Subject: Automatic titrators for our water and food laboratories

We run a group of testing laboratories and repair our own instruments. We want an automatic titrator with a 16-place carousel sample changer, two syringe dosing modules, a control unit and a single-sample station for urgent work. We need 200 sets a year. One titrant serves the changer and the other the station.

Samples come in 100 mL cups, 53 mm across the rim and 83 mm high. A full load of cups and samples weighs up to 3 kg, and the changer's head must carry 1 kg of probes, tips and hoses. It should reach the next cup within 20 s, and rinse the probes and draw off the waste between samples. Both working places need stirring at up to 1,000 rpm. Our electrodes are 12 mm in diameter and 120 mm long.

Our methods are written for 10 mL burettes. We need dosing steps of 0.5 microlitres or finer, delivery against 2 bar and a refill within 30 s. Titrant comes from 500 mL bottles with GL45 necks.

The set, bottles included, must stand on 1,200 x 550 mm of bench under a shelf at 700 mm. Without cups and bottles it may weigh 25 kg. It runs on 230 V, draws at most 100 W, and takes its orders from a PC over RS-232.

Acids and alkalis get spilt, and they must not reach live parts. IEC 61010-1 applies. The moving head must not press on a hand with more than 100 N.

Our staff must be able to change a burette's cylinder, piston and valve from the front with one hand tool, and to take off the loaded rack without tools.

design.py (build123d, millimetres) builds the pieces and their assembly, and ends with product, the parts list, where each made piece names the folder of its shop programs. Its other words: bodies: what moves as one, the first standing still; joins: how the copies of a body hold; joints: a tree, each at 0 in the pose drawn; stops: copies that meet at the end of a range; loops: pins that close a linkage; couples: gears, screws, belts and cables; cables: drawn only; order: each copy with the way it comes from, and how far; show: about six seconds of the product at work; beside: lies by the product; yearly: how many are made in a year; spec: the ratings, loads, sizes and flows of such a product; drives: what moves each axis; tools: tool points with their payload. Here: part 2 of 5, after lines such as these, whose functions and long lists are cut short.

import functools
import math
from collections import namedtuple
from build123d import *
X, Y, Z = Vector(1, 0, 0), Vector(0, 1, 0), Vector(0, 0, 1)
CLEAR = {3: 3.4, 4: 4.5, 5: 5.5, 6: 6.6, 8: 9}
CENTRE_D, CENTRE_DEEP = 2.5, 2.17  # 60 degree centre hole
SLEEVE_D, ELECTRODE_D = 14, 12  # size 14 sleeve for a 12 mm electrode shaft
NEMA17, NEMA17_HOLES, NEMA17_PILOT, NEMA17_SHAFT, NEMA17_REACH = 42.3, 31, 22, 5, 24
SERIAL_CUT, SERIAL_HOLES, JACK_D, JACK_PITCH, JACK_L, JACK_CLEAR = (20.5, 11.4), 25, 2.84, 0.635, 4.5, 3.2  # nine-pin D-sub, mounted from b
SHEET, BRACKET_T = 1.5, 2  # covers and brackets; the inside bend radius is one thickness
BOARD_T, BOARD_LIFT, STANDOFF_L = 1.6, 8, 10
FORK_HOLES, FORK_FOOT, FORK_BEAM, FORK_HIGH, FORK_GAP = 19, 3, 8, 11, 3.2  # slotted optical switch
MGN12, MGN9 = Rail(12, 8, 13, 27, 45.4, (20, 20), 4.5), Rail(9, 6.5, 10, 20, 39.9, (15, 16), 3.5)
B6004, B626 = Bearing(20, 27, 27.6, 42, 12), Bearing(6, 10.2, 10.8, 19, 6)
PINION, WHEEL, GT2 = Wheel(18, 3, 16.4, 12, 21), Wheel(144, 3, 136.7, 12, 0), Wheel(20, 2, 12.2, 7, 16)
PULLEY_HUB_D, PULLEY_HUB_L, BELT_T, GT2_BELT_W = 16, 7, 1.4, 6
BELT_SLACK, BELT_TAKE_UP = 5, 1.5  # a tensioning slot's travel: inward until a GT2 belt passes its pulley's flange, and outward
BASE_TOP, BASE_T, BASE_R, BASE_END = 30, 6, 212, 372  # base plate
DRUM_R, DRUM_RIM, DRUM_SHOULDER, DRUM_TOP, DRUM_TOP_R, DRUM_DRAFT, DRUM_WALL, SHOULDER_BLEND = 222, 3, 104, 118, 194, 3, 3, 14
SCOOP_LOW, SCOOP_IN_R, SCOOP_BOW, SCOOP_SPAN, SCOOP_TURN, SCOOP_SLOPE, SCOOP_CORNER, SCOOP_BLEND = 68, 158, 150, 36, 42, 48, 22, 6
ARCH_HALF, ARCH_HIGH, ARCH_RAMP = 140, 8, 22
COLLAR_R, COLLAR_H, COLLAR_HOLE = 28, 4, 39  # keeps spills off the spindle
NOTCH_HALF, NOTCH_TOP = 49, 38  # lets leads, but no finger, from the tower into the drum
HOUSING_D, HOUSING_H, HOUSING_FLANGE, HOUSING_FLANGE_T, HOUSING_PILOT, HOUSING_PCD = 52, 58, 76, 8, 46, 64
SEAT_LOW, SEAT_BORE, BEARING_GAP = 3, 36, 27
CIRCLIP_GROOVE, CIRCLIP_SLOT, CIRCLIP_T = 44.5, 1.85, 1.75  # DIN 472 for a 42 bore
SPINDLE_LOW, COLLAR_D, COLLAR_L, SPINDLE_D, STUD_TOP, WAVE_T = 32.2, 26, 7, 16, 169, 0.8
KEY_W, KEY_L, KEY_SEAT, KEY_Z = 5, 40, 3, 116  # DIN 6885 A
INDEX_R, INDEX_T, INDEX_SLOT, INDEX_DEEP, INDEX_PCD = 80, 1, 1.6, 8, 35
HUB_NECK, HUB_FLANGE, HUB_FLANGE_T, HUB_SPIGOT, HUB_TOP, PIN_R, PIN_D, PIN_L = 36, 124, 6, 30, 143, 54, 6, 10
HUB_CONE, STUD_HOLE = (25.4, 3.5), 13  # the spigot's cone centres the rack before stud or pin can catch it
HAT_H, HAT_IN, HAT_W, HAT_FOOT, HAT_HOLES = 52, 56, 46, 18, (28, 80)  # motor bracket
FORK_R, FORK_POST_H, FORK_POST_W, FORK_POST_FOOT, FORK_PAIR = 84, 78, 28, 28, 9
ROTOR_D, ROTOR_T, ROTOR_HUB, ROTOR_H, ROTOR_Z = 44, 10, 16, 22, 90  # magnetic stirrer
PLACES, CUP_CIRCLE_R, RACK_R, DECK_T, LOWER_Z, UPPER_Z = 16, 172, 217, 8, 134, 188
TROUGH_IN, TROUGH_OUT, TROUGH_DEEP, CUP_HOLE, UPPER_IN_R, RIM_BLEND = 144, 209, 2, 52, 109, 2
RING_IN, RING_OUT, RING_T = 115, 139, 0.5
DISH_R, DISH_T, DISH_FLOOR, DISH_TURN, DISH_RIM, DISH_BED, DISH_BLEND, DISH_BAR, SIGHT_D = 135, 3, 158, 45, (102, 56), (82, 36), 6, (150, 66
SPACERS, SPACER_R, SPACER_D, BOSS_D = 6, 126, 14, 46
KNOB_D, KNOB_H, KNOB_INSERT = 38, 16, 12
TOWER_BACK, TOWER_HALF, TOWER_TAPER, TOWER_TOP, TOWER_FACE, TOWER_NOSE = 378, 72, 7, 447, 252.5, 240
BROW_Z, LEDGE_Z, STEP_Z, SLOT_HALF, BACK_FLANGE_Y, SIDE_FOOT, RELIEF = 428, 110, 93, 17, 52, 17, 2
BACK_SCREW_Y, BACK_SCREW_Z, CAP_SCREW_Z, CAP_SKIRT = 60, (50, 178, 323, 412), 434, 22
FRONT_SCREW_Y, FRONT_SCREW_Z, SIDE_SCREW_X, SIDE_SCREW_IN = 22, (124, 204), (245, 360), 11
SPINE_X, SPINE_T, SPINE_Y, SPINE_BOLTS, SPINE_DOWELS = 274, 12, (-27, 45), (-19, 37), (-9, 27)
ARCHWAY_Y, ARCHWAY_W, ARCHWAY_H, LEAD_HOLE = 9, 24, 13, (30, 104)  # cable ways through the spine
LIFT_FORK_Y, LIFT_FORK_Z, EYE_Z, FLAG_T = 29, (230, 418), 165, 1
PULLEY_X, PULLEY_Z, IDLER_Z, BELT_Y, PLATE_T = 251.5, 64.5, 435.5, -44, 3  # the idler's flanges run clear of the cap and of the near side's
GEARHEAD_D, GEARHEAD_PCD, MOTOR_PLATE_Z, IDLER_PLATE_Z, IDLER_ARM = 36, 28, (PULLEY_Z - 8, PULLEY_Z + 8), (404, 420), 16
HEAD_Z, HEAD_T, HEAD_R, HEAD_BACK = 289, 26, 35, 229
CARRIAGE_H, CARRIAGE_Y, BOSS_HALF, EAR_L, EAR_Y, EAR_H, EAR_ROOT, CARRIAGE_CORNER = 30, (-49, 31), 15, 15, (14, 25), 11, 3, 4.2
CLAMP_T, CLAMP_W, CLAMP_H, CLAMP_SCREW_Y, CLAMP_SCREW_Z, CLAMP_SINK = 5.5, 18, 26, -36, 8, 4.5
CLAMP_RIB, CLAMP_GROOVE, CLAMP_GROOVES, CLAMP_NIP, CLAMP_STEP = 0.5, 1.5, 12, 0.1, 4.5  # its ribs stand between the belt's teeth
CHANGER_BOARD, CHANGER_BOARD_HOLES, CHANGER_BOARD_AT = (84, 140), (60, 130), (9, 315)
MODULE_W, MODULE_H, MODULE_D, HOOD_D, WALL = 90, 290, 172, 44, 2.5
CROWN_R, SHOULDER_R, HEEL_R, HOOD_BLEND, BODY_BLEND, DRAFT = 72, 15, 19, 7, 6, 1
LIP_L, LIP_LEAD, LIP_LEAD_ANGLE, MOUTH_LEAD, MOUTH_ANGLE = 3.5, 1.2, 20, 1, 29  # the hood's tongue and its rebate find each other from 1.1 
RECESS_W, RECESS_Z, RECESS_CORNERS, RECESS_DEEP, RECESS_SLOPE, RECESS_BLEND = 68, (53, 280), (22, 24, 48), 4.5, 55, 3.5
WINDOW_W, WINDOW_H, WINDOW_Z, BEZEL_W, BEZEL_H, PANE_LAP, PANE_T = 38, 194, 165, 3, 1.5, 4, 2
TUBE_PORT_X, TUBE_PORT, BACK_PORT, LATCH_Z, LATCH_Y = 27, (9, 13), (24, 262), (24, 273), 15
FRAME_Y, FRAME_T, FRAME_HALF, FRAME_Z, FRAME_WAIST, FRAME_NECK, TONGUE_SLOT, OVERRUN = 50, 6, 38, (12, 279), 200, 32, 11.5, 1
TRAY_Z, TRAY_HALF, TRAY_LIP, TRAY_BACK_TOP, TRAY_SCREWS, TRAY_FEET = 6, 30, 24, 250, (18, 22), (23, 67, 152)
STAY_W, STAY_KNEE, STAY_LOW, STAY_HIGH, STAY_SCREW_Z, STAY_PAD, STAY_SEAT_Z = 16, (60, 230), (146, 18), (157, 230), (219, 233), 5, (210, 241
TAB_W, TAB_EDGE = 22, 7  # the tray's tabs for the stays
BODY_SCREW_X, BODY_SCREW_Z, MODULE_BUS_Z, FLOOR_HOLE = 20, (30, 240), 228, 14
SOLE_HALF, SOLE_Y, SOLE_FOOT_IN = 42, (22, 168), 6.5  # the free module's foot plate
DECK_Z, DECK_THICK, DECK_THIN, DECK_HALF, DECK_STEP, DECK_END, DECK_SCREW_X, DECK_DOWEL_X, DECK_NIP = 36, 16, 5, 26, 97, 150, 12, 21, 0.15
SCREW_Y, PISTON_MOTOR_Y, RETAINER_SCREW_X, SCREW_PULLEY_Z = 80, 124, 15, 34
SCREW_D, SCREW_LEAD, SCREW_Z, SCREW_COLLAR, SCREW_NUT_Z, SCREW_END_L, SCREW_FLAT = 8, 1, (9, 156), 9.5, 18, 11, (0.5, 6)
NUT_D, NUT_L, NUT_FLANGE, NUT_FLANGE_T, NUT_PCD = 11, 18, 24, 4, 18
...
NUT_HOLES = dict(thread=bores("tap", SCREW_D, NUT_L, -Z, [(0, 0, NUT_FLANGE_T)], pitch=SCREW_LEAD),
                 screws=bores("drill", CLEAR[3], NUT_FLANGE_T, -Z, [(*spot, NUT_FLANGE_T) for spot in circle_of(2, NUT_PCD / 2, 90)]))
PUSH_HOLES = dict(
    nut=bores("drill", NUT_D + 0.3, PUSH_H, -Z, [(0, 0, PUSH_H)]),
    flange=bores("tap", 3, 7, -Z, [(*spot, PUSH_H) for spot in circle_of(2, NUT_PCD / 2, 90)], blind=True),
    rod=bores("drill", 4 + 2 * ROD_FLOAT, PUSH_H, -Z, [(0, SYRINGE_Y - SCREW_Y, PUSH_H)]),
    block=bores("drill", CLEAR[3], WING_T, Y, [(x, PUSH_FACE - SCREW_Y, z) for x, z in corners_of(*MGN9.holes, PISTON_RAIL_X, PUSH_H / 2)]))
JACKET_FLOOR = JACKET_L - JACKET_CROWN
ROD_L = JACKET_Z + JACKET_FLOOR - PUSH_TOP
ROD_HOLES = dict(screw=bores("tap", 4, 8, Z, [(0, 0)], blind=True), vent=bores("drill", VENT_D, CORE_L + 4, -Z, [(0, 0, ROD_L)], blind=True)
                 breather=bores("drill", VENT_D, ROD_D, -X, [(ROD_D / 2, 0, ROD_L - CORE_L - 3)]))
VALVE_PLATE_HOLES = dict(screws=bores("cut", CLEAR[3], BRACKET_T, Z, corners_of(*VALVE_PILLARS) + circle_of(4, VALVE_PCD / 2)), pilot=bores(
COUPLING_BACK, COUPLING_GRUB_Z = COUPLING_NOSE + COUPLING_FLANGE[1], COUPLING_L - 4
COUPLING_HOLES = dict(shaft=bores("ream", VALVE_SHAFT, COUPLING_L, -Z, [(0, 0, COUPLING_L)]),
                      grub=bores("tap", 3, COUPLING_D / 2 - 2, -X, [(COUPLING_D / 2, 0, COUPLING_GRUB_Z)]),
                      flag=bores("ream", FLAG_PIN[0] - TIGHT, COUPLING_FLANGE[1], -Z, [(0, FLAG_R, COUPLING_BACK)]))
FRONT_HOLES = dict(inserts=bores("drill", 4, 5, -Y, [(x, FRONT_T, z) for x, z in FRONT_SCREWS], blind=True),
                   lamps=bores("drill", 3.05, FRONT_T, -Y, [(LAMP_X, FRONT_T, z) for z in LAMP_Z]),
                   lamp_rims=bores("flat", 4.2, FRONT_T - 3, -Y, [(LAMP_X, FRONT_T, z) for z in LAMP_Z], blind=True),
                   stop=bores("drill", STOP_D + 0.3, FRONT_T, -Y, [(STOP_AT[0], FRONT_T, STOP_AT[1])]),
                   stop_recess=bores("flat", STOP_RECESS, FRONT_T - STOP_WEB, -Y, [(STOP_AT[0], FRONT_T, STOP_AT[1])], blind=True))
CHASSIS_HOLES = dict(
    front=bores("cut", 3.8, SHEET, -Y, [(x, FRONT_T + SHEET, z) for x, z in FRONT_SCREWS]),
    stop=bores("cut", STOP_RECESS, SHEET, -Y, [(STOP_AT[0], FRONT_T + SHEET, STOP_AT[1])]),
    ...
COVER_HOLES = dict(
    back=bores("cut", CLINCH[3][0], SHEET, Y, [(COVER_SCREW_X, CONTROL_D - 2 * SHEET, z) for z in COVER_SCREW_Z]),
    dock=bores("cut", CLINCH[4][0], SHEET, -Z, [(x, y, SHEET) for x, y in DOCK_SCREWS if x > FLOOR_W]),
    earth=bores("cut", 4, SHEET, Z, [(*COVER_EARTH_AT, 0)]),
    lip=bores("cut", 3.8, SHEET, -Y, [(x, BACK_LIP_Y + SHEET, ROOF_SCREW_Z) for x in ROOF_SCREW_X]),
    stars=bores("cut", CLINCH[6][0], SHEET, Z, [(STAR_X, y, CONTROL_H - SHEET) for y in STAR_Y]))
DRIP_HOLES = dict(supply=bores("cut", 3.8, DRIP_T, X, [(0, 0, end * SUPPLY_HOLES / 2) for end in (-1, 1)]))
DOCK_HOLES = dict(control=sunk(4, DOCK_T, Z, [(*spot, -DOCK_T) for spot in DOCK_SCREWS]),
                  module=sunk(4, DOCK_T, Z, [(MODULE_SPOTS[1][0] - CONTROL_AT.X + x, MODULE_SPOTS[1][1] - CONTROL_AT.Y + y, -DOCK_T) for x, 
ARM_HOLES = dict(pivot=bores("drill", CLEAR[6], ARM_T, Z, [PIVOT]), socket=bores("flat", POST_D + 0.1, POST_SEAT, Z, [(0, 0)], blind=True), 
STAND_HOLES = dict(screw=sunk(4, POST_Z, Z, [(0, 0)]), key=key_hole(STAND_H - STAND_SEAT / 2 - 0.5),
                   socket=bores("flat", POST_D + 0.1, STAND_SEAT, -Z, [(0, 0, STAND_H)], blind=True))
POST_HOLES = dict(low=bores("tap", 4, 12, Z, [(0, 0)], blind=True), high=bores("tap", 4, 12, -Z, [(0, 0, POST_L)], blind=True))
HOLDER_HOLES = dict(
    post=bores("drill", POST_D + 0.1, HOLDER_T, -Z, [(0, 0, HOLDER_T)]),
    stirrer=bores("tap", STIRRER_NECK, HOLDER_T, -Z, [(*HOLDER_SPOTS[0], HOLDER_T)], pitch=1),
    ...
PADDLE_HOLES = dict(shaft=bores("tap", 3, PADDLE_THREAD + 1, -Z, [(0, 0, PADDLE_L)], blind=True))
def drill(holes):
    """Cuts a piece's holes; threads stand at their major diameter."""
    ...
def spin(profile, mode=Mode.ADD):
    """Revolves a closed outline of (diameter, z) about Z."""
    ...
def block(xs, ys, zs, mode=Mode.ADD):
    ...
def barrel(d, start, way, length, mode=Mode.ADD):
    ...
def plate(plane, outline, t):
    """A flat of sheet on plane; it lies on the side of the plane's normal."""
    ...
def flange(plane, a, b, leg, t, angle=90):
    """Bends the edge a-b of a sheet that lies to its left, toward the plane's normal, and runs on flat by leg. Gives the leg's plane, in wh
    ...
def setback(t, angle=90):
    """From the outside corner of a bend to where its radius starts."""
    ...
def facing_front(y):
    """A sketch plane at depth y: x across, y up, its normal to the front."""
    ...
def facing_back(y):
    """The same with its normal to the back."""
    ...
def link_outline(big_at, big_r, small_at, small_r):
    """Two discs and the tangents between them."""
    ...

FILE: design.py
# ---------------------------------------------------------------- carousel
def make_base_plate():
    with BuildPart() as part:
        with BuildSketch() as plan:
            Circle(BASE_R)
            Polygon(*[(x, side * (tower_half(x) - 4)) for x, side in ((150, -1), (BASE_END, -1), (BASE_END, 1), (150, 1))], align=None)
            fillet([v for v in plan.vertices() if abs(v.Y) > 1], 5)
        extrude(amount=-BASE_T)
        drill(BASE_HOLES)
    return part.part


def scoop(inset):
    """One of the two hollows in the drum's shoulder, where a hand goes under the rack."""
    a, b = Vector(SCOOP_IN_R, DRUM_TOP), Vector(drum_r(SCOOP_LOW), SCOOP_LOW)
    centre = (a + b) / 2 + (b - a).normalized().rotate(Axis.Z, 90) * math.sqrt(SCOOP_BOW ** 2 - (b - a).length ** 2 / 4)
    with BuildPart() as hollow:
        with BuildSketch(Plane.XZ):
            with Locations(centre):
                Circle(SCOOP_BOW + inset)
            with Locations((SCOOP_IN_R - 22, SCOOP_LOW - 30)):
                Rectangle(130, 125, align=Align.MIN, mode=Mode.INTERSECT)
        revolve(axis=Axis.Z, revolution_arc=180)
        for side in (-1, 1):
            foot = Vector(0, b.X, SCOOP_LOW).rotate(Axis.Z, -side * SCOOP_SPAN)
            flank = (-Z).rotate(Axis.Y, -side * SCOOP_SLOPE).rotate(Axis.Z, -side * SCOOP_TURN)
            split(bisect_by=Plane(foot + flank * inset, z_dir=flank), keep=Keep.BOTTOM)
        fillet(hollow.faces().filter_by(GeomType.TORUS)[0].edges().filter_by(GeomType.CIRCLE, reverse=True), SCOOP_CORNER + inset)
    return hollow.part


@functools.cache
def drum_form(inset, bottom):
    """The drum as a full body, inset from its skin, down to the height bottom."""
    with BuildPart() as form:
        with BuildSketch(Plane.XZ) as side:
            Polygon((-20, -60), (drum_r(-60), -60), (drum_r(DRUM_SHOULDER), DRUM_SHOULDER), (DRUM_TOP_R, DRUM_TOP), (COLLAR_R + 2 * COLLAR_H, DRUM_TOP),
                    (COLLAR_R, DRUM_TOP + COLLAR_H), (-20, DRUM_TOP + COLLAR_H), align=None)
            if inset:
                offset(amount=-inset, kind=Kind.INTERSECTION)
            fillet([v for v in side.vertices() if v.X > SCOOP_IN_R and v.Y > 0], SHOULDER_BLEND - inset)
            with Locations((0, bottom)):
                Rectangle(2 * DRUM_R, 2 * DRUM_TOP, align=Align.MIN, mode=Mode.INTERSECT)
        revolve(axis=Axis.Z)
        add([scoop(inset).rotate(Axis.Z, turn) for turn in (0, 180)], mode=Mode.SUBTRACT)
        fillet(form.edges(Select.NEW), SCOOP_BLEND - inset)
    return form.part


def make_drum():
    with BuildPart() as part:
        add(drum_form(0, DRUM_RIM))
        add(drum_form(DRUM_WALL, -10), mode=Mode.SUBTRACT)
        with BuildSketch(Plane.XZ):  # finger arches in the rim
            with Locations((0, DRUM_RIM)):
                Trapezoid(2 * (ARCH_HALF + ARCH_RAMP), ARCH_HIGH, math.degrees(math.atan2(ARCH_HIGH, ARCH_RAMP)), align=(Align.CENTER, Align.MIN))
        extrude(amount=DRUM_R + 1, both=True, mode=Mode.SUBTRACT)
        block((DRUM_TOP_R, DRUM_R + 1), (-NOTCH_HALF, NOTCH_HALF), (0, NOTCH_TOP), Mode.SUBTRACT)
        barrel(COLLAR_HOLE, (0, 0, DRUM_TOP - DRUM_WALL), Z, 2 * COLLAR_H, Mode.SUBTRACT)
        drill(DRUM_HOLES)
    return part.part


HOUSING_OUTSIDE = [(HOUSING_PILOT - 1, -3), (HOUSING_PILOT, -2.5), (HOUSING_PILOT, 0), (HOUSING_FLANGE - 1, 0), (HOUSING_FLANGE, 0.5), (HOUSING_FLANGE, HOUSING_FLANGE_T - 0.5),
                   (HOUSING_FLANGE - 1, HOUSING_FLANGE_T), (HOUSING_D, HOUSING_FLANGE_T), (HOUSING_D, HOUSING_H - 0.5), (HOUSING_D - 1, HOUSING_H)]
HOUSING_INSIDE = [(B6004.d + 1.6, HOUSING_H), (B6004.d, HOUSING_H - 0.8), (B6004.d, SEAT_LOW), (SEAT_BORE, SEAT_LOW), (SEAT_BORE, -2.5), (SEAT_BORE + 1, -3)]


def make_bearing_housing():  # one bore takes both 6004 bearings
    with BuildPart() as part:
        spin(HOUSING_OUTSIDE + HOUSING_INSIDE)
        barrel(CIRCLIP_GROOVE, (0, 0, COLLAR_Z - BASE_TOP), Z, CIRCLIP_SLOT, Mode.SUBTRACT)
        drill(HOUSING_HOLES)
    return part.part


SLEEVE_OUTSIDE = [(B6004.d - 0.2, 0), (B6004.d - 0.2, BEARING_GAP)]
SLEEVE_INSIDE = [(SEAT_BORE, BEARING_GAP), (SEAT_BORE, 0)]


def make_bearing_sleeve():
    with BuildPart() as part:
        spin(SLEEVE_OUTSIDE + SLEEVE_INSIDE)
    return part.part


SPINDLE_STEM, SLIDING_SEAT, TIGHT_SEAT = SPINDLE_D - 0.03, B6004.bore - 0.015, B6004.bore + 0.01  # the lower bearing slides under its spring; the upper is pressed on
SPINDLE_OUTSIDE = [(d, z - SPINDLE_LOW) for d, z in (
    (B6004.bore - 1, SPINDLE_LOW), (SLIDING_SEAT, SPINDLE_LOW + 0.5), (SLIDING_SEAT, BEARING_Z[1] - 1), (TIGHT_SEAT, BEARING_Z[1]), (TIGHT_SEAT, COLLAR_Z),
    (COLLAR_D, COLLAR_Z), (COLLAR_D, INDEX_Z), (SPINDLE_STEM, INDEX_Z),
    (SPINDLE_STEM, HUB_TOP - 4.5), (SPINDLE_STEM - 1, HUB_TOP - 4), (8, HUB_TOP - 4), (8, STUD_TOP - 0.8), (6.4, STUD_TOP))]


def keyway_outline(grow=0):
    with BuildSketch(Plane.YZ) as outline:
        SlotOverall(KEY_L + grow, KEY_W + grow, rotation=90)
    return outline.sketch


def make_spindle():
    with BuildPart() as part:
        spin([(0, 0), *SPINDLE_OUTSIDE, (CENTRE_D, STUD_TOP - SPINDLE_LOW), (0, STUD_TOP - SPINDLE_LOW - CENTRE_DEEP)])
        extrude(Pos(SPINDLE_D / 2 - KEY_SEAT, 0, KEY_Z - SPINDLE_LOW) * keyway_outline(), KEY_W, mode=Mode.SUBTRACT)
        drill(SPINDLE_HOLES)
    return part.part


def make_index_disc():  # a slot lights the place fork wherever a cup stands under the head; only the wide one lights both forks
    place_fork = math.degrees(math.atan2(FORK_R - FORK_BEAM, FORK_PAIR / 2))
    with BuildPart() as part:
        with BuildSketch():
            Circle(INDEX_R)
            Circle(SPINDLE_D / 2 + 0.1, mode=Mode.SUBTRACT)
            with Locations((SPINDLE_D / 2, 0)):
                Rectangle(KEY_W + 0.4, KEY_W + 0.4, mode=Mode.SUBTRACT)
            with PolarLocations(INDEX_R, PLACES - 1, place_fork + 360 / PLACES, 360 - 360 / PLACES):
                Rectangle(2 * INDEX_DEEP, INDEX_SLOT, mode=Mode.SUBTRACT)
            with Locations((0, INDEX_R)):
                Rectangle(FORK_PAIR + INDEX_SLOT, 2 * INDEX_DEEP, mode=Mode.SUBTRACT)
        extrude(amount=INDEX_T)
        drill(INDEX_HOLES)
    return part.part


HUB_L, HUB_SEAT, KEYWAY_TO = HUB_TOP - HUB_Z, LOWER_Z - HUB_Z, SPINDLE_D / 2 + 2.3
HUB_OUTSIDE = [(HUB_NECK - 2, 0), (HUB_NECK, 1), (HUB_NECK, HUB_SEAT - HUB_FLANGE_T), (HUB_FLANGE, HUB_SEAT - HUB_FLANGE_T), (HUB_FLANGE, HUB_SEAT),
               (HUB_SPIGOT - 0.2, HUB_SEAT), (HUB_SPIGOT - 0.2, HUB_L - HUB_CONE[1]), (HUB_CONE[0], HUB_L)]
HUB_INSIDE = [(SPINDLE_D, HUB_L), (SPINDLE_D, 0.5), (SPINDLE_D + 1, 0)]


def make_hub():
    with BuildPart() as part:
        spin(HUB_OUTSIDE + HUB_INSIDE)
        block((0, KEYWAY_TO), (-KEY_W / 2, KEY_W / 2), (0, HUB_L), Mode.SUBTRACT)
        drill(HUB_HOLES)
    return part.part


def make_motor_bracket():  # a bridge for a NEMA 17 motor; its slots tension the belt
    t, half = BRACKET_T, HAT_IN / 2 - BRACKET_T
    with BuildPart() as part:
        plate(Plane.XY, [(-HAT_W / 2, -half), (HAT_W / 2, -half), (HAT_W / 2, half), (-HAT_W / 2, half)], t)
        for side in (-1, 1):
            leg = HAT_H + t - 2 * setback(t)
            wall = flange(Plane.XY, (side * HAT_W / 2, side * half), (-side * HAT_W / 2, side * half), leg, t, -90)
            flange(wall, (0, -leg), (HAT_W, -leg), HAT_FOOT - t, t)
        with BuildSketch(Plane.XY.offset(-HAT_H)):
            with Locations(*corners_of(*HAT_HOLES)):
                SlotCenterToCenter(4, CLEAR[4])
        extrude(amount=t, mode=Mode.SUBTRACT)
        drill(HAT_BORES)
    return part.part


def make_fork_bracket():
    t, half = BRACKET_T, FORK_POST_W / 2
    with BuildPart() as part:
        plate(Plane.XY, [(-half, setback(t)), (half, setback(t)), (half, FORK_POST_FOOT), (-half, FORK_POST_FOOT)], t)
        flange(Plane.XY, (-half, setback(t)), (half, setback(t)), FORK_POST_H - setback(t), t)
        drill(FORK_POST_HOLES)
    return part.part


ROTOR_OUTSIDE = [(ROTOR_HUB - 1, 0), (ROTOR_HUB, 0.5), (ROTOR_HUB, ROTOR_H - ROTOR_T), (ROTOR_D, ROTOR_H - ROTOR_T), (ROTOR_D, ROTOR_H)]


def make_magnet_rotor():
    with BuildPart() as part:
        spin([(0, 0), *ROTOR_OUTSIDE, (0, ROTOR_H)])
        drill(ROTOR_HOLES)
    return part.part


def make_lower_deck():
    with BuildPart() as part:
        with BuildSketch():
            Circle(RACK_R)
            Circle(HUB_SPIGOT / 2, mode=Mode.SUBTRACT)
        extrude(amount=DECK_T)
        fillet(part.faces().sort_by(Axis.Z)[-1].outer_wire().edges(), RIM_BLEND)
        with BuildSketch(Plane.XY.offset(DECK_T)):  # the cups stand in a drip trough
            Circle(TROUGH_OUT)
            Circle(TROUGH_IN, mode=Mode.SUBTRACT)
        extrude(amount=-TROUGH_DEEP, mode=Mode.SUBTRACT)
        drill(LOWER_HOLES)
    return part.part


def make_upper_deck():
    with BuildPart() as part:
        with BuildSketch():
            Circle(RACK_R)
            Circle(UPPER_IN_R, mode=Mode.SUBTRACT)
            with PolarLocations(CUP_CIRCLE_R, PLACES):
                Circle(CUP_HOLE / 2, mode=Mode.SUBTRACT)
        extrude(amount=DECK_T)
        fillet(part.faces().sort_by(Axis.Z)[-1].outer_wire().edges(), RIM_BLEND)
        drill(UPPER_HOLES)
    return part.part


def dish_form(wall):
    """The oval hollow of the dish, grown by wall; its rim lies at z = -wall."""
    deep = UPPER_Z - DISH_FLOOR
    grow = wall * math.tan(math.atan2(deep, DISH_RIM[1] - DISH_BED[1]) / 2)
    with BuildPart() as form:
        for z, (a, b) in ((0, DISH_RIM), (-deep, DISH_BED)):
            with BuildSketch(Plane.XY.offset(z - wall)):
                Ellipse(a + grow, b + grow)
        loft(ruled=True)
        fillet(form.edges().group_by(Axis.Z)[0], DISH_BLEND + wall)
    return form.part


def grip_outline():
    """The two hand holes beside the dish's bridge, by which the rack is carried."""
    with BuildSketch() as outline:
        Circle(UPPER_IN_R - 1)
        with BuildSketch(mode=Mode.SUBTRACT):
            with BuildLine():
                for side in (-1, 1):
                    ThreePointArc((-DISH_BAR[0], side * 25), (0, side * DISH_BAR[1]), (DISH_BAR[0], side * 25))
                    Line((side * DISH_BAR[0], -25), (side * DISH_BAR[0], 25))
            make_face()
        fillet([v for v in outline.vertices() if abs(v.Y) > 1], 3.5)
    return outline.sketch


SIGHT_AT = polar(PIN_R, 180 - DISH_TURN)


def make_dish():
    with BuildPart() as part:
        barrel(2 * DISH_R, (0, 0, 0), -Z, DISH_T)
        add(dish_form(DISH_T))
        add(dish_form(0), mode=Mode.SUBTRACT)
        extrude(grip_outline(), -DISH_T, dir=Z, mode=Mode.SUBTRACT)
        barrel(SIGHT_D, SIGHT_AT, -Z, 2 * (UPPER_Z - DISH_FLOOR), Mode.SUBTRACT)  # shows the drive pin as the rack is set down
        drill(DISH_HOLES)
    return part.part


def make_number_ring():
    with BuildPart() as part:
        with BuildSketch():
            Circle(RING_OUT)
            Circle(RING_IN, mode=Mode.SUBTRACT)
        extrude(amount=RING_T)
    return part.part


SPACER_OUTSIDE = [(SPACER_D, 0), (SPACER_D, SPACER_L)]


def make_rack_spacer():
    with BuildPart() as part:
        spin([(0, 0), *SPACER_OUTSIDE, (0, SPACER_L)])
        drill(SPACER_HOLES)
    return part.part


BOSS_OUTSIDE, BOSS_INSIDE = [(BOSS_D, 0), (BOSS_D, BOSS_L)], [(HUB_SPIGOT + 1, BOSS_L), (HUB_SPIGOT + 1, 0)]


def make_rack_boss():  # carries the knob's clamping force from the dish to the lower deck
    with BuildPart() as part:
        spin(BOSS_OUTSIDE + BOSS_INSIDE)
    return part.part


KNOB_OUTSIDE = [(KNOB_D - 2, 0), (KNOB_D, 1), (KNOB_D, KNOB_H - 1.5), (KNOB_D - 3, KNOB_H)]


def make_rack_knob():
    with BuildPart() as part:
        spin([(0, 0), *KNOB_OUTSIDE, (0, KNOB_H)])
        drill(KNOB_HOLES)
    return part.part


# ---------------------------------------------------------------- tower
def make_spine():
    with BuildPart() as part:
        with BuildSketch(Plane.YZ) as face:
            with Locations((SPINE_Y[0], BASE_TOP)):
                Rectangle(SPINE_Y[1] - SPINE_Y[0], TOWER_TOP - SHEET - BASE_TOP, align=Align.MIN)
            with Locations((ARCHWAY_Y, BASE_TOP)):
                RectangleRounded(ARCHWAY_W, 2 * ARCHWAY_H, 6.5, mode=Mode.SUBTRACT)
        extrude(amount=SPINE_T)
        drill(SPINE_HOLES)
    return part.part


def make_lift_motor_plate():
    with BuildPart() as part:
        with BuildSketch(Plane.XZ) as face:
            with Locations((-GEARHEAD_D / 2, 0)):
                Rectangle(SPINE_BACK - PULLEY_X + GEARHEAD_D / 2, 42, align=(Align.MIN, Align.CENTER))
            fillet(face.vertices(), 2)
        extrude(amount=-PLATE_T)
        drill(MOTOR_PLATE_HOLES)
    return part.part


def make_idler_plate():  # its slots tension the lift belt
    x0, x1, low = SPINE_X - PULLEY_X - 1, SPINE_BACK - PULLEY_X + 1, IDLER_PLATE_Z[0] - IDLER_Z - 8
    half = IDLER_ARM / 2
    with BuildPart() as part:
        with BuildSketch(Plane.XZ) as face:
            Polygon((-half, -half), (x0, -half), (x0, low), (x1, low), (x1, half), (-half, half), align=None)
            fillet(face.vertices(), 2)
            with Locations(*[((x0 + x1) / 2, z - IDLER_Z + (BELT_SLACK - BELT_TAKE_UP) / 2) for z in IDLER_PLATE_Z]):
                SlotCenterToCenter(BELT_SLACK + BELT_TAKE_UP, CLEAR[4], rotation=90, mode=Mode.SUBTRACT)
        extrude(amount=-PLATE_T)
        drill(IDLER_PLATE_HOLES)
    return part.part


def make_lift_carriage():
    with BuildPart() as part:
        block((0, BAR_T), CARRIAGE_Y, (0, CARRIAGE_H))
        block((BAR_T, CARRIAGE_L), (-BOSS_HALF, BOSS_HALF), (0, CARRIAGE_H))  # through the slot to the rail block
        for ys in (EAR_Y, (-EAR_Y[1], -EAR_Y[0])):  # the head lies on two ears
            block((-EAR_L, 0), ys, (0, EAR_H))
        roots = [edge for edge in part.edges().filter_by(Axis.Z) if -0.01 < edge.center().X < BAR_T + 0.01 and abs(edge.center().Y) < EAR_Y[1] + 0.01]
        fillet(roots, CARRIAGE_CORNER)
        drill(CARRIAGE_HOLES)
    return part.part


CLAMP_EDGE, CLAMP_FLOOR = CARRIAGE_Y[0] - BELT_Y, BELT_T - CLAMP_NIP
CLAMP_GROOVE_Z, CLAMP_GROOVE_END = [GT2.pitch * (k - (CLAMP_GROOVES - 1) / 2) for k in range(CLAMP_GROOVES)], GT2_BELT_W / 2 + 0.5

def make_belt_clamp():
    zs = (-CLAMP_H / 2, CLAMP_H / 2)
    with BuildPart() as part:
        block((0, CLAMP_T), (CLAMP_EDGE, CLAMP_EDGE + CLAMP_W), zs)
        block((0, CLAMP_FLOOR - CLAMP_RIB), (CLAMP_EDGE, CLAMP_STEP), zs, Mode.SUBTRACT)
        with BuildSketch(Plane.YZ):
            with Locations(*[(CLAMP_EDGE, z) for z in CLAMP_GROOVE_Z]):
                SlotCenterToCenter(2 * (CLAMP_GROOVE_END - CLAMP_EDGE), CLAMP_GROOVE)
        extrude(amount=CLAMP_FLOOR, mode=Mode.SUBTRACT)
        drill(CLAMP_HOLES)
    return part.part


def make_lift_flag():
    end, half = LIFT_FORK_Y + FLAG_T / 2 - setback(FLAG_T), CARRIAGE_H / 2
    with BuildPart() as part:
        plate(Plane.YZ, [(-BOSS_HALF, -half), (end, -half), (end, half), (-BOSS_HALF, half)], FLAG_T)
        flange(Plane.YZ, (end, -half), (end, half), MGN12.top - FORK_FOOT - 2 - FLAG_T, FLAG_T)
        drill(FLAG_HOLES)
    return part.part


def make_head():
    with BuildPart() as part:
        with BuildSketch() as plan:
            Circle(HEAD_R)
            Rectangle(HEAD_L, 2 * HEAD_R, align=(Align.MIN, Align.CENTER))
            fillet(plan.vertices().group_by(Axis.X)[-1], 1.5)
        extrude(amount=HEAD_T)
        with BuildSketch():  # rebate for the carriage's ears
            with Locations((HEAD_L, 0)):
                RectangleRounded(2 * (EAR_L + 3.5), 2 * (EAR_Y[1] + CARRIAGE_CORNER) + 0.6, 3.5)
        extrude(amount=EAR_H, mode=Mode.SUBTRACT)
        drill(HEAD_HOLES)
    return part.part


def side_plane(side):
    """The outer face of the tower's near (-1) or far (1) side, its normal inward."""
    return Plane((0, side * tower_half(BACK_IN), 0), x_dir=(side * X).rotate(Axis.Z, side * TOWER_TAPER), z_dir=(-side * Y).rotate(Axis.Z, side * TOWER_TAPER))


def make_near_side():
    t, slant, web = SHEET, math.cos(math.radians(TOWER_TAPER)), side_plane(-1)
    u = lambda x: (BACK_IN - x) / slant
    drum = lambda z: u(math.sqrt((drum_r(z) + 0.6) ** 2 - (tower_half(DRUM_TOP_R + 20) - t) ** 2))
    back, front, low = setback(t, 90 + TOWER_TAPER), u(TOWER_FACE) - setback(t, 90 - TOWER_TAPER), TOWER_LOW + setback(t)
    foot = (back + 12, drum(low) - 12)
    with BuildPart() as part:
        plate(web, [(back, TOWER_TOP), (back, low), (drum(low), low), (drum(STEP_Z), STEP_Z), (u(TOWER_NOSE), STEP_Z), (u(TOWER_NOSE), LEDGE_Z), (front - 1, LEDGE_Z),
                    (front - 1, LEDGE_Z + RELIEF), (front, LEDGE_Z + RELIEF), (front, BROW_Z - RELIEF), (front - 1, BROW_Z - RELIEF), (front - 1, BROW_Z),
                    (u(TOWER_NOSE), BROW_Z), (u(TOWER_NOSE), TOWER_TOP)], t)
        flange(web, (front, LEDGE_Z + RELIEF), (front, BROW_Z - RELIEF), tower_half(TOWER_FACE) - SLOT_HALF - setback(t, 90 - TOWER_TAPER), t, 90 - TOWER_TAPER)
        flange(web, (back, TOWER_TOP - 4), (back, low), tower_half(BACK_IN) - BACK_FLANGE_Y - back, t, 90 + TOWER_TAPER)
        flange(web, (foot[0] - 4, low), (foot[1], low), SIDE_FOOT - setback(t), t)
        drill(SIDE_HOLES)
    return part.part


def make_far_side():
    with BuildPart() as part:
        add(mirror(make_near_side(), Plane.XZ, mode=Mode.PRIVATE))
        drill(FAR_HOLES)
    return part.part


def make_tower_cap():
    t, top = SHEET, Plane.XY.offset(-SHEET)
    nose, tail = TOWER_NOSE - TOWER_BACK + setback(t), -setback(t)
    narrow, wide = tower_half(TOWER_NOSE) - t - 0.3, tower_half(TOWER_BACK + tail) - t - 0.3
    with BuildPart() as part:
        plate(top, [(nose, -narrow), (tail, -wide), (tail, wide), (nose, narrow)], t)
        flange(top, (nose, narrow), (nose, -narrow), TOWER_TOP - BROW_Z - setback(t), t, -90)
        flange(top, (tail, -wide), (tail, wide), CAP_SKIRT - setback(t), t, -90)
        drill(CAP_HOLES)
    return part.part


def make_tower_step():
    t, tread = SHEET, Plane.XY.offset(-SHEET)
    edge, wide, narrow = t - setback(t), tower_half(TOWER_NOSE) - t - 0.6, tower_half(DRUM_TOP_R + 16) - t - 0.3
    rise, run, gap = LEDGE_Z - STEP_Z + t - 2 * setback(t), TOWER_FACE - TOWER_NOSE - 2 * setback(t), wide + BELT_Y + GT2_BELT_W
    with BuildPart() as part:
        with BuildSketch(tread):
            Polygon((-32, -narrow), (edge, -wide), (edge, wide), (-32, narrow), align=None)
            with Locations((-TOWER_NOSE, 0)):
                Circle(drum_r(STEP_Z) + 0.8, mode=Mode.SUBTRACT)
        extrude(amount=t)
        riser = flange(tread, (edge, -wide), (edge, wide), rise, t)
        ledge = flange(riser, (gap, -rise), (2 * wide, -rise), run, t, -90)  # the belt runs down past its near end
        flange(ledge, (0, -run), (2 * (wide - gap), -run), FRONT_SCREW_Z[0] + 7 - LEDGE_Z - t, t)
        drill(STEP_HOLES)
    return part.part


def make_tower_back():
    with BuildPart() as part:
        with BuildSketch(Plane.YZ) as face:
            with Locations((0, TOWER_LOW)):
                Rectangle(2 * (TOWER_HALF - 2), TOWER_TOP - CAP_SKIRT - 0.5 - TOWER_LOW, align=(Align.CENTER, Align.MIN))
            fillet(face.vertices(), 1.5)
        extrude(amount=SHEET)
        drill(BACK_HOLES)
    return part.part


def circuit_board(size, holes):
    with BuildPart() as part:
        with BuildSketch():
            Rectangle(*size)
            with GridLocations(*holes, 2, 2):
                Circle(1.6, mode=Mode.SUBTRACT)
        extrude(amount=BOARD_T)
    return part.part


def make_changer_board():
    return circuit_board(CHANGER_BOARD, CHANGER_BOARD_HOLES)


def make_module_board():
    return circuit_board(MODULE_BOARD, MODULE_BOARD_HOLES)


def make_main_board():
    return circuit_board(MAIN_BOARD, MAIN_BOARD_HOLES)


# ---------------------------------------------------------------- dosing module
def arched(inset, width=MODULE_W, zs=(0, MODULE_H), radii=(HEEL_R, SHOULDER_R, CROWN_R)):
    """The module's outline: round heels, straight flanks and an arched crown."""
    heel, shoulder, crown = radii
    with BuildSketch() as outline:
        with Locations((0, zs[1] - crown)):
            Circle(crown - inset)
            Rectangle(2 * crown, zs[1], align=(Align.CENTER, Align.MAX))
        with Locations((0, zs[0] + inset)):
            Rectangle(width - 2 * inset, zs[1], align=(Align.CENTER, Align.MIN), mode=Mode.INTERSECT)
        fillet(outline.vertices().group_by(Axis.Y)[0], heel - inset)
        fillet([v for v in outline.vertices() if v.Y > zs[1] / 2 and abs(v.X) > width / 4], shoulder - inset)
    return outline.sketch


def window_outline(grow):
    with BuildSketch() as outline:
        SlotOverall(WINDOW_H + 2 * grow, WINDOW_W + 2 * grow, rotation=90)
    return outline.sketch


@functools.cache
def hood_form(inset):
    """The hood as a full body, inset from its skin."""
    spread = inset * math.tan(math.radians(90 - RECESS_SLOPE) / 2)
    with BuildPart() as form:
        extrude(facing_front(HOOD_D) * arched(inset), HOOD_D - inset, taper=DRAFT)
        fillet(form.faces().sort_by(Axis.Y)[0].edges(), HOOD_BLEND - inset)
        recess = arched(-spread, RECESS_W, RECESS_Z, RECESS_CORNERS)
        extrude(facing_back(inset) * recess, RECESS_DEEP, taper=RECESS_SLOPE, mode=Mode.SUBTRACT)
        front, floor = form.faces().filter_by(Plane.XZ).sort_by(Axis.Y)[:2]
        fillet(front.inner_wires()[0].edges(), RECESS_BLEND - inset)
        fillet(floor.edges(), RECESS_BLEND - WALL + inset)
    return form.part


def tube_ports(length):
    """The two oblong tube ports in the hood's crown, with their draft."""
    with BuildPart() as ports:
        with BuildSketch(Plane.XY.offset(MODULE_H - 20)):
            with Locations((-TUBE_PORT_X, SYRINGE_Y), (TUBE_PORT_X, SYRINGE_Y)):
                RectangleRounded(TUBE_PORT[0] - 1.5, TUBE_PORT[1] - 1.5, 1)
        extrude(amount=length, taper=-3)
    return ports.part


def hood_tongue():
    outside = arched(WALL / 2 + 0.1)
    with BuildPart() as tongue:
        extrude(facing_back(HOOD_D) * outside, LIP_L - LIP_LEAD)
        extrude(facing_back(HOOD_D + LIP_L - LIP_LEAD) * outside, LIP_LEAD, taper=LIP_LEAD_ANGLE)
        extrude(facing_front(HOOD_D + LIP_L) * arched(WALL - LIP_L * math.tan(math.radians(DRAFT))), LIP_L, taper=DRAFT, mode=Mode.SUBTRACT)
    return tongue.part


def make_hood(ports=True):
    with BuildPart() as part:
        add(hood_form(0))
        add(hood_form(WALL), mode=Mode.SUBTRACT)
        add(hood_tongue())
        extrude(facing_front(RECESS_DEEP) * Pos(0, WINDOW_Z) * window_outline(BEZEL_W), BEZEL_H, taper=30)
        extrude(facing_front(RECESS_DEEP + WALL) * Pos(0, WINDOW_Z) * window_outline(0), WALL + BEZEL_H + 1, taper=-3, mode=Mode.SUBTRACT)
        for z, root in zip(LATCH_Z, (WALL, RECESS_DEEP + 0.5)):  # bosses for the two magnets
            add(Solid.make_cone(4.7, 4.4, LATCH_Y - root, Plane((0, root, z), z_dir=Y)))
            barrel(6.1, (0, LATCH_Y, z), -Y, 3, Mode.SUBTRACT)
            add(Solid.make_cone(2.4, 2.2, LATCH_Y - 3 - root - (z > WINDOW_Z) * 2, Plane((0, LATCH_Y - 3, z), z_dir=-Y)), mode=Mode.SUBTRACT)
        if ports:
            add(tube_ports(25), mode=Mode.SUBTRACT)
    return part.part


@functools.cache
def body_form(inset):
    """The module's body as a full solid, inset from its skin."""
    with BuildPart() as form:
        extrude(facing_back(HOOD_D) * arched(inset), MODULE_D - HOOD_D - inset, taper=DRAFT)
        fillet(form.faces().sort_by(Axis.Y)[-1].edges(), BODY_BLEND - inset)
    return form.part


def body_rebate():
    """The room for the hood's tongue."""
    with BuildPart() as rebate:
        extrude(facing_back(HOOD_D) * arched(WALL / 2 - 0.05), LIP_L + 0.3)
        extrude(facing_back(HOOD_D) * arched(WALL / 2 - 0.05 - MOUTH_LEAD * math.tan(math.radians(MOUTH_ANGLE))), MOUTH_LEAD + 0.2, taper=MOUTH_ANGLE)
    return rebate.part


BODY_WINDOWS = [*((x, z, 3.8) for x, z in BODY_SCREW_SPOTS), *((side * BACK_PORT[0], BACK_PORT[1], 6) for side in (-1, 1)), (0, MODULE_BUS_Z, 18)]


def make_body(drilled=True):
    with BuildPart() as part:
        add(body_form(0))
        add(body_form(WALL), mode=Mode.SUBTRACT)
        add(body_rebate(), mode=Mode.SUBTRACT)
        for x, z, d in BODY_WINDOWS:  # screws, tubes and bus socket in the back
            add(Solid.make_cone(d / 2, d / 2 + 0.15, WALL, Plane((x, TRAY_END, z), z_dir=Y)), mode=Mode.SUBTRACT)
        if drilled:
            drill(BODY_HOLES)
    return part.part


def make_window():
    with BuildPart() as part:
        extrude(window_outline(PANE_LAP), PANE_T)
    return part.part


def rail_seat_outline():
    with BuildSketch() as outline:
        with Locations((PISTON_RAIL_X, PISTON_RAIL_Z + PISTON_RAIL_L / 2)):
            RectangleRounded(MGN9.width + 0.05, PISTON_RAIL_L + 7, 3.2)
    return outline.sketch


def make_drive_frame(machined=True):  # the wall between the wet side and the drives; its seat, dowels and pilot keep rail, screw and glass parallel
    half = [(FRAME_HALF - 6, FRAME_Z[0]), (FRAME_HALF, FRAME_Z[0] + 6), (FRAME_HALF, FRAME_WAIST), *((STAY_X, z) for z in STAY_SEAT_Z), (FRAME_NECK, VALVE_Z), (FRAME_NECK, FRAME_Z[1])]
    with BuildPart() as part:
        with BuildSketch(Plane.XZ) as face:
            Polygon(*half, *[(-x, z) for x, z in reversed(half)], align=None)
            fillet(face.vertices(), 6)
            with Locations((0, PUSH_Z + (PUSH_H + STROKE) / 2)):  # its ends are the carriage's hard stops
                RectangleRounded(TONGUE_SLOT, PUSH_H + STROKE + 2 * OVERRUN, 0.6, mode=Mode.SUBTRACT)
        extrude(amount=-FRAME_T)
        if machined:
            extrude(facing_front(FRAME_T) * rail_seat_outline(), RAIL_SEAT, mode=Mode.SUBTRACT)
            drill(FRAME_EDGE_HOLES)
        drill(FRAME_HOLES)
    return part.part


def make_module_tray():
    t, floor = BRACKET_T, Plane.XY.offset(TRAY_Z)
    front, back = FRAME_BACK + setback(t), TRAY_END - setback(t)
    with BuildPart() as part:
        plate(floor, [(-TRAY_HALF, front), (TRAY_HALF, front), (TRAY_HALF, back), (-TRAY_HALF, back)], t)
        flange(floor, (-TRAY_HALF, front), (TRAY_HALF, front), TRAY_LIP - setback(t), t)
        flange(floor, (TRAY_HALF, back), (-TRAY_HALF, back), TRAY_BACK_TOP - TRAY_Z - setback(t), t)
        for plane, middle, reach in ((floor, STAY_LOW[0], STAY_LOW[1] - TRAY_Z), (facing_front(TRAY_END), STAY_HIGH[1], TRAY_END - STAY_HIGH[0])):
            for side in (-1, 1):
                flange(plane, *[(side * TRAY_HALF, middle + end * TAB_W / 2) for end in (-side, side)], reach + TAB_EDGE - setback(t), t)
        drill(TRAY_HOLES)
    return part.part


def make_frame_stay():  # one arm makes a triangle with frame and tray floor; the other holds the frame's top, and so the hood's catch, at its distance from the body's back
    front, low, high = FRAME_Y + FRAME_T / 2 - STAY_PAD, STAY_SCREW_Z[0] - STAY_PAD, STAY_KNEE[1] + STAY_W / 2
    with BuildPart() as part:
        with BuildSketch(Plane.YZ) as side:
            for end in (STAY_LOW, STAY_HIGH):
                SlotCenterPoint((Vector(STAY_KNEE) + Vector(end)) / 2, end, STAY_W)
            with Locations((front, low)):
                Rectangle(STAY_KNEE[0] - front, high - low, align=Align.MIN)
            fillet([v for v in side.vertices() if v.X < STAY_KNEE[0] + STAY_W and (v.Y < STAY_KNEE[1] or v.X < FRAME_Y)], 3)
        extrude(amount=BRACKET_T)
        drill(STAY_HOLES)
    return part.part


def make_drive_deck():  # the bearings stand a little proud, so that the retainer nips them
    xs, centres = (-DECK_HALF, DECK_HALF), PISTON_MOTOR_Y - SCREW_Y
    with BuildPart() as part:
        block(xs, (FRAME_BACK - SCREW_Y, DECK_END - SCREW_Y), (0, DECK_THIN))
        block(xs, (FRAME_BACK - SCREW_Y, DECK_STEP - SCREW_Y), (DECK_THIN, DECK_THICK - DECK_NIP))
        with BuildSketch():  # the motor slides to tension the belt
            with Locations((0, centres - (BELT_SLACK - BELT_TAKE_UP) / 2)):
                SlotCenterToCenter(BELT_SLACK + BELT_TAKE_UP, NEMA17_PILOT + 0.4, rotation=90)
                with GridLocations(NEMA17_HOLES, NEMA17_HOLES, 2, 2):
                    SlotCenterToCenter(BELT_SLACK + BELT_TAKE_UP, CLEAR[3], rotation=90)
        extrude(amount=DECK_THIN, mode=Mode.SUBTRACT)
        barrel(B626.d, (0, 0, DECK_THICK), -Z, 2 * B626.width, Mode.SUBTRACT)
        drill(DECK_HOLES)
    return part.part


def make_bearing_retainer():
    with BuildPart() as part:
        with BuildSketch():
            SlotOverall(2 * RETAINER_SCREW_X + 11, 24)
        extrude(amount=BRACKET_T)
        drill(RETAINER_HOLES)
    return part.part


SCREW_ENDS, SCREW_RELIEF, SCREW_COLLAR_L = [z - DECK_TOP for z in SCREW_Z], 3, 3
SCREW_OUTSIDE = [(B626.bore - 1.4, SCREW_ENDS[0]), (B626.bore, SCREW_ENDS[0] + 0.7), (B626.bore, 0), (SCREW_COLLAR, 0), (SCREW_COLLAR, SCREW_COLLAR_L),
                 (SCREW_D, SCREW_COLLAR_L), (SCREW_D, SCREW_ENDS[1] - 0.7), (SCREW_D - 1.4, SCREW_ENDS[1])]
FLAT_X, FLAT_Z = B626.bore / 2 - SCREW_FLAT[0], [SCREW_PULLEY_Z - PULLEY_HUB_L / 2 - DECK_TOP + end * SCREW_FLAT[1] / 2 for end in (-1, 1)]


def make_lead_screw():  # M8 x 1, with a flat for the pulley's set screw and an M6 end for the bearing nut
    with BuildPart() as part:
        spin([(0, SCREW_ENDS[0] + CENTRE_DEEP), (CENTRE_D, SCREW_ENDS[0]), *SCREW_OUTSIDE, (CENTRE_D, SCREW_ENDS[1]), (0, SCREW_ENDS[1] - CENTRE_DEEP)])
        block((FLAT_X, SCREW_D), (-SCREW_D, SCREW_D), FLAT_Z, Mode.SUBTRACT)
    return part.part


NUT_OUTSIDE = [(NUT_D - 1, NUT_FLANGE_T - NUT_L), (NUT_D, NUT_FLANGE_T - NUT_L + 0.5), (NUT_D, 0), (NUT_FLANGE, 0), (NUT_FLANGE, NUT_FLANGE_T)]


def make_lead_nut():
    with BuildPart() as part:
        spin([(0, NUT_FLANGE_T - NUT_L), *NUT_OUTSIDE, (0, NUT_FLANGE_T)])
        drill(NUT_HOLES)
    return part.part


def make_push_carriage():  # tongue to the piston, wing to the rail block, fin for the home fork
    tip, face, tail, wing = SYRINGE_Y - SCREW_Y - TONGUE_HALF, PUSH_FACE - SCREW_Y, NUT_PCD / 2 + 5, PISTON_RAIL_X + MGN9.block_w / 2 + 1
    fin, arm = FRAME_BACK + FORK_FOOT + 2 - SCREW_Y, FRAME_BACK + FORK_HIGH + 4 - SCREW_Y
    corners = [(-TONGUE_HALF, tip), (TONGUE_HALF, tip), (TONGUE_HALF, face), (wing, face), (wing, face + WING_T), (PUSH_HALF, face + WING_T), (PUSH_HALF, tail), (-PUSH_HALF, tail),
               (-PUSH_HALF, arm + 6), (FIN_X - FIN_T / 2, arm + 6), (FIN_X - FIN_T / 2, fin), (FIN_X + FIN_T / 2, fin), (FIN_X + FIN_T / 2, arm), (-TONGUE_HALF, arm)]
    rounded = [corners[k] for k in (0, 1, 2, 5, 6, 7, 8, 12, 13)]
    with BuildPart() as part:
        with BuildSketch() as plan:
            Polygon(*corners, align=None)
            fillet([v for v in plan.vertices() if any(math.dist((v.X, v.Y), spot) < 0.01 for spot in rounded)], PUSH_CORNER)
        extrude(amount=PUSH_H)
        drill(PUSH_HOLES)
    return part.part


ROD_OUTSIDE = [(ROD_D - 1, 0), (ROD_D, 0.5), (ROD_D, ROD_L - CORE_L), (CORE_D, ROD_L - CORE_L), (CORE_D, ROD_L - 0.8), (CORE_D - 0.8, ROD_L)]
O_RING_Z, CORE_NECK_Z = [ROD_L - down for down in O_RING_DOWN], ROD_L - CORE_HEAD_L - CORE_NECK_L / 2


def band(inner, outer, z, width):
    """The outline of a groove or rib whose middle is at z."""
    return [(inner, z - width / 2), (outer, z - width / 2), (outer, z + width / 2), (inner, z + width / 2)]


def make_piston_rod():  # its core carries the two O-rings, and is vented so that the jacket goes on without air
    with BuildPart() as part:
        spin([(0, 0), *ROD_OUTSIDE, (0, ROD_L)])
        for z in O_RING_Z:
            spin(band(O_GROOVE_D, GLASS_D, z, O_GROOVE_W), Mode.SUBTRACT)
        spin(band(CORE_NECK_D, GLASS_D, CORE_NECK_Z, CORE_NECK_L), Mode.SUBTRACT)
        drill(ROD_HOLES)
    return part.part


JACKET_D, SKIRT_D, JACKET_CATCH, RIB_Z = BORE_D + RIB_OVER, BORE_D - SKIRT_UNDER, JACKET_FLOOR - CORE_HEAD_L, [PUSH_TOP + z - JACKET_Z for z in O_RING_Z]
JACKET_CUFF = [(JACKET_CUFF_D, 0), (JACKET_CUFF_D, JACKET_CUFF_L)]
JACKET_OUTSIDE = [*JACKET_CUFF, (SKIRT_D, JACKET_CUFF_L), *(row for z in RIB_Z for row in band(SKIRT_D, JACKET_D, z, RIB_W)), (SKIRT_D, JACKET_L)]
JACKET_LEAD_L = (JACKET_MOUTH - CORE_D) / 2 / math.tan(math.radians(JACKET_LEAD_ANGLE))
JACKET_INSIDE = [(JACKET_LIP_D, JACKET_FLOOR), (JACKET_LIP_D, JACKET_CATCH - JACKET_LIP_L), (CORE_D, JACKET_CATCH - JACKET_LIP_L), (CORE_D, JACKET_LEAD_L), (JACKET_MOUTH, 0)]


def make_piston_jacket():  # an O-ring under the thin wall presses each rib on the glass through cold, creep and wear, with a drag of 20 to 30 N in all
    with BuildPart() as part:
        spin([(0, JACKET_FLOOR), *JACKET_INSIDE, *JACKET_OUTSIDE, (0, JACKET_L)])
        barrel(CORE_D, (0, 0, JACKET_CATCH), Z, CORE_HEAD_L, Mode.SUBTRACT)
        fillet(part.edges().filter_by(GeomType.CIRCLE).sort_by_distance((0, 0, JACKET_LEAD_L))[0], JACKET_LEAD_BLEND)
    return part.part


COUPLING_OUTSIDE = [(COUPLING_D - 1, 0), (COUPLING_D, 0.5), (COUPLING_D, COUPLING_NOSE), (COUPLING_FLANGE[0], COUPLING_NOSE), (COUPLING_FLANGE[0], COUPLING_BACK),
                    (COUPLING_D, COUPLING_BACK), (COUPLING_D, COUPLING_L - 0.5), (COUPLING_D - 1, COUPLING_L)]
COUPLING_MOUTH = [(STEM_SEAT_D + 2 * STEM_SEAT_LEAD, 0), (STEM_SEAT_D, STEM_SEAT_LEAD), (STEM_SEAT_D, STEM_SEAT_L)]
BLADE_SLOT_X = (-BLADE_PLAY, BLADE_T + BLADE_PLAY)


def make_valve_coupling():  # its slot passes torque but no thrust; the pin in its flange darkens a fork once a turn, at "fill"
    with BuildPart() as part:
        spin([(0, STEM_SEAT_L), *reversed(COUPLING_MOUTH), *COUPLING_OUTSIDE, (0, COUPLING_L)])
        block(BLADE_SLOT_X, (-COUPLING_D, COUPLING_D), (0, BLADE_SLOT), Mode.SUBTRACT)
        drill(COUPLING_HOLES)
    return part.part


def make_valve_motor_plate():
    with BuildPart() as part:
        with BuildSketch():
            RectangleRounded(*VALVE_MOTOR_PLATE, 4)
        extrude(amount=BRACKET_T)
        drill(VALVE_PLATE_HOLES)
    return part.part


def make_module_sole():  # sets the free module's feet out at its corners
    with BuildPart() as part:
        with BuildSketch(Plane.XY.offset(SOLE_Z)):
            with Locations((0, sum(SOLE_Y) / 2)):
                RectangleRounded(2 * SOLE_HALF, SOLE_Y[1] - SOLE_Y[0], SOLE_FOOT_IN)
        extrude(amount=-DOCK_T)
        drill(SOLE_HOLES)
    return part.part


# ---------------------------------------------------------------- control unit and single station
def make_control_front():
    with BuildPart() as part:
        with BuildSketch(Plane.XZ):
            RectangleRounded(CONTROL_W, CONTROL_H, FRONT_CORNER, align=Align.MIN)
        extrude(amount=-FRONT_T)
        with BuildSketch(Plane.XZ):
            with Locations(*[(GROOVE_X, z) for z in GROOVE_Z]):
                SlotOverall(CONTROL_W, GROOVE_W, align=(Align.MIN, Align.CENTER))
        extrude(amount=-GROOVE_DEEP, mode=Mode.SUBTRACT)
        block((0, CONTROL_W), (FRONT_T - FRONT_REBATE[0], FRONT_T), (CONTROL_H - FRONT_REBATE[1], CONTROL_H), Mode.SUBTRACT)
        drill(FRONT_HOLES)
    return part.part

def make_control_chassis():  # left wall, floor, inner front and back
    t, s = SHEET, setback(SHEET)
    wall, front, back, top = Plane.YZ.offset(WALL_X), FRONT_T + s, CONTROL_D - s, CONTROL_H - t
    with BuildPart() as part:
        plate(wall, [(front, s), (back, s), (back, top), (front, top)], t)
        flange(wall, (front, top - 2), (front, s + 2), CONTROL_W - 2 - WALL_X - s, t)
        flange(wall, (back, s + 2), (back, top - 2), CONTROL_W - 2 - WALL_X - s, t)
        flange(wall, (front + 2, s), (back - 2, s), FLOOR_W - WALL_X - s, t)
        with BuildSketch(facing_front(FRONT_T + t)):
            with Locations((LAMP_X, LAMP_Z[1])):
                SlotOverall(*LAMP_SLOT, rotation=90)
        extrude(amount=t, mode=Mode.SUBTRACT)
        with BuildSketch(facing_front(CONTROL_D)):
            with Locations(INLET_AT):
                RectangleRounded(INLET[0] + 0.6, INLET[1] + 0.6, 1)
            with Locations(SERIAL_SPOT):  # nine-pin D-sub
                RectangleRounded(*SERIAL_CUT, 2)
                SlotCenterToCenter(SERIAL_HOLES, JACK_CLEAR)
            with Locations(*[(VENT_X, z) for z in VENT_Z]):
                SlotOverall(*VENT)
        extrude(amount=t, mode=Mode.SUBTRACT)
        drill(CHASSIS_HOLES)
    return part.part


def make_control_cover():  # right wall and roof; no seam opens upward into the case
    t, s = SHEET, setback(SHEET)
    wall, front, back, eaves, top = Plane((CONTROL_W, 0, 0), x_dir=-Y, z_dir=-X), -FRONT_T - SEAM, s + t - CONTROL_D, t - BACK_LIP_Y, CONTROL_H - s
    relief = [(back + 1, COVER_EAR_Z), (back + 1, COVER_EAR_Z - RELIEF), (back, COVER_EAR_Z - RELIEF)]
    rim = [(0, 0), (0, 2 * s - CONTROL_W), (front - eaves, 2 * s - CONTROL_W), (front - eaves, 0)]
    with BuildPart() as part:
        plate(wall, [(front, s), (front, top), (eaves, top), (eaves, COVER_EAR_Z), *relief, (back, s)], t)
        roof = flange(wall, (front, top), (eaves, top), CONTROL_W - 2 * s, t)
        for a, b in zip(rim, rim[1:]):
            flange(roof, a, b, ROOF_LIP - s, t)
        flange(wall, relief[-1], (back, s + 2), COVER_LIP - s, t)
        flange(wall, (back + 2, s), (front - 4, s), COVER_LIP - s, t)
        barrel(RELIEF, wall.from_local_coords((back + 1, COVER_EAR_Z - RELIEF / 2)), -X, t, Mode.SUBTRACT)
        drill(COVER_HOLES)
    return part.part


def make_drip_cover():  # clamped between the wall and the supply, whose case earths it
    t, s, half = DRIP_T, setback(DRIP_T), DRIP_W / 2
    low, top = -SUPPLY[2] / 2, SUPPLY[2] / 2 + DRIP_ABOVE - t
    with BuildPart() as part:
        plate(Plane.YZ, [(-half, low), (half, low), (half, top), (-half, top)], t)
        roof = flange(Plane.YZ, (half, top), (-half, top), DRIP_REACH - 2 * s, t)
        flange(roof, (0, 2 * s - DRIP_REACH), (DRIP_W, 2 * s - DRIP_REACH), DRIP_SKIRT - s, t)
        drill(DRIP_HOLES)
    return part.part


def make_dock_plate():  # carries the control unit and the second module
    with BuildPart() as part:
        with BuildSketch():
            with Locations((DOCK_X[0] - CONTROL_AT.X, DOCK_Y[0] - CONTROL_AT.Y)):
                RectangleRounded(DOCK_X[1] - DOCK_X[0], DOCK_Y[1] - DOCK_Y[0], 4, align=Align.MIN)
            with Locations((DOCK_X[0] - CONTROL_AT.X, DOCK_Y[0] - CONTROL_AT.Y)):
                RectangleRounded(2 * (CONTROL_AT.X - DOCK_X[0]), 56, 4, mode=Mode.SUBTRACT)
        extrude(amount=-DOCK_T)
        drill(DOCK_HOLES)
    return part.part


def make_swing_arm():
    with BuildPart() as part:
        with BuildSketch() as plan:
            Circle(ARM_END_R)
            with Locations(PIVOT):
                Circle(ARM_HUB_R)
            with Locations(Vector(PIVOT) / 2):
                Rectangle(Vector(PIVOT).length, ARM_WAIST, rotation=math.degrees(math.atan2(PIVOT[1], PIVOT[0])))
            fillet(plan.edges().filter_by(GeomType.LINE).vertices(), ARM_BLEND)
        extrude(amount=ARM_T)
        drill(ARM_HOLES)
    return part.part


POST_OUTSIDE = [(POST_D - 1, 0), (POST_D, 0.5), (POST_D, POST_L - 0.5), (POST_D - 1, POST_L)]


def make_station_rod():
    with BuildPart() as part:
        spin([(0, 0), *POST_OUTSIDE, (0, POST_L)])
        block((-POST_D, POST_D), (POST_FLAT, POST_D), (0, POST_L), Mode.SUBTRACT)  # on the far side
        drill(POST_HOLES)
    return part.part


STAND_BLEND, STAND_WELL_DEEP = 4, 6


def make_station_foot():
    with BuildPart() as part:
        extrude(link_outline(CUP_AT, STAND_D / 2, (0, 0), LUG_R), STAND_H, dir=Z)
        fillet(part.edges().group_by(Axis.Z)[-1], STAND_BLEND)
        barrel(STAND_WELL, (*CUP_AT, STAND_H), -Z, STAND_WELL_DEEP, Mode.SUBTRACT)  # takes one cup, whose rim stays under the holder
        drill(STAND_HOLES)
    return part.part


HOLDER_BLEND = 2


def make_holder():
    with BuildPart() as part:
        extrude(link_outline(CUP_AT, HOLDER_R, (0, 0), LUG_R), HOLDER_T, dir=Z)
        fillet(part.edges().group_by(Axis.Z)[-1], HOLDER_BLEND)
        drill(HOLDER_HOLES)
    return part.part


PADDLE_OUTSIDE = [(PADDLE_D, 0), (PADDLE_D, PADDLE_H), (PADDLE_STEM, PADDLE_FLARE), (PADDLE_STEM, PADDLE_L)]


def make_paddle():
    with BuildPart() as part:
        spin([(0, 0), *PADDLE_OUTSIDE, (0, PADDLE_L)])
        for ys in ((PADDLE_T / 2, PADDLE_D), (-PADDLE_D, -PADDLE_T / 2)):
            block((-PADDLE_D, PADDLE_D), ys, (0, PADDLE_FLARE), Mode.SUBTRACT)
        drill(PADDLE_HOLES)
    return part.part


SLEEVE_BORE = ELECTRODE_D + 0.25
ELECTRODE_SLEEVE_OUTSIDE = [(SLEEVE_D - 1, -SLEEVE_SHANK), (SLEEVE_D - 0.1, 1 - SLEEVE_SHANK), (SLEEVE_D - 0.1, 0), (SLEEVE_COLLAR_D, 0), (SLEEVE_COLLAR_D, SLEEVE_COLLAR)]


def make_electrode_sleeve():  # the electrode slides in freely and hangs by its head; the collar sets its depth in holder and head alike
    with BuildPart() as part:
        spin([*ELECTRODE_SLEEVE_OUTSIDE, (SLEEVE_BORE, SLEEVE_COLLAR), (SLEEVE_BORE, -SLEEVE_SHANK)])
    return part.part


# ---------------------------------------------------------------- bought parts, to their catalogue sizes
def turned(*profile):
    with BuildPart() as part:
        spin(profile)
    return part.part


def ring(bore, d, length):
    return turned((bore, 0), (d, 0), (d, length), (bore, length))


def shank(m, length):
    return [(0, -length), (0.78 * m, -length), (m, 0.12 * m - length)]
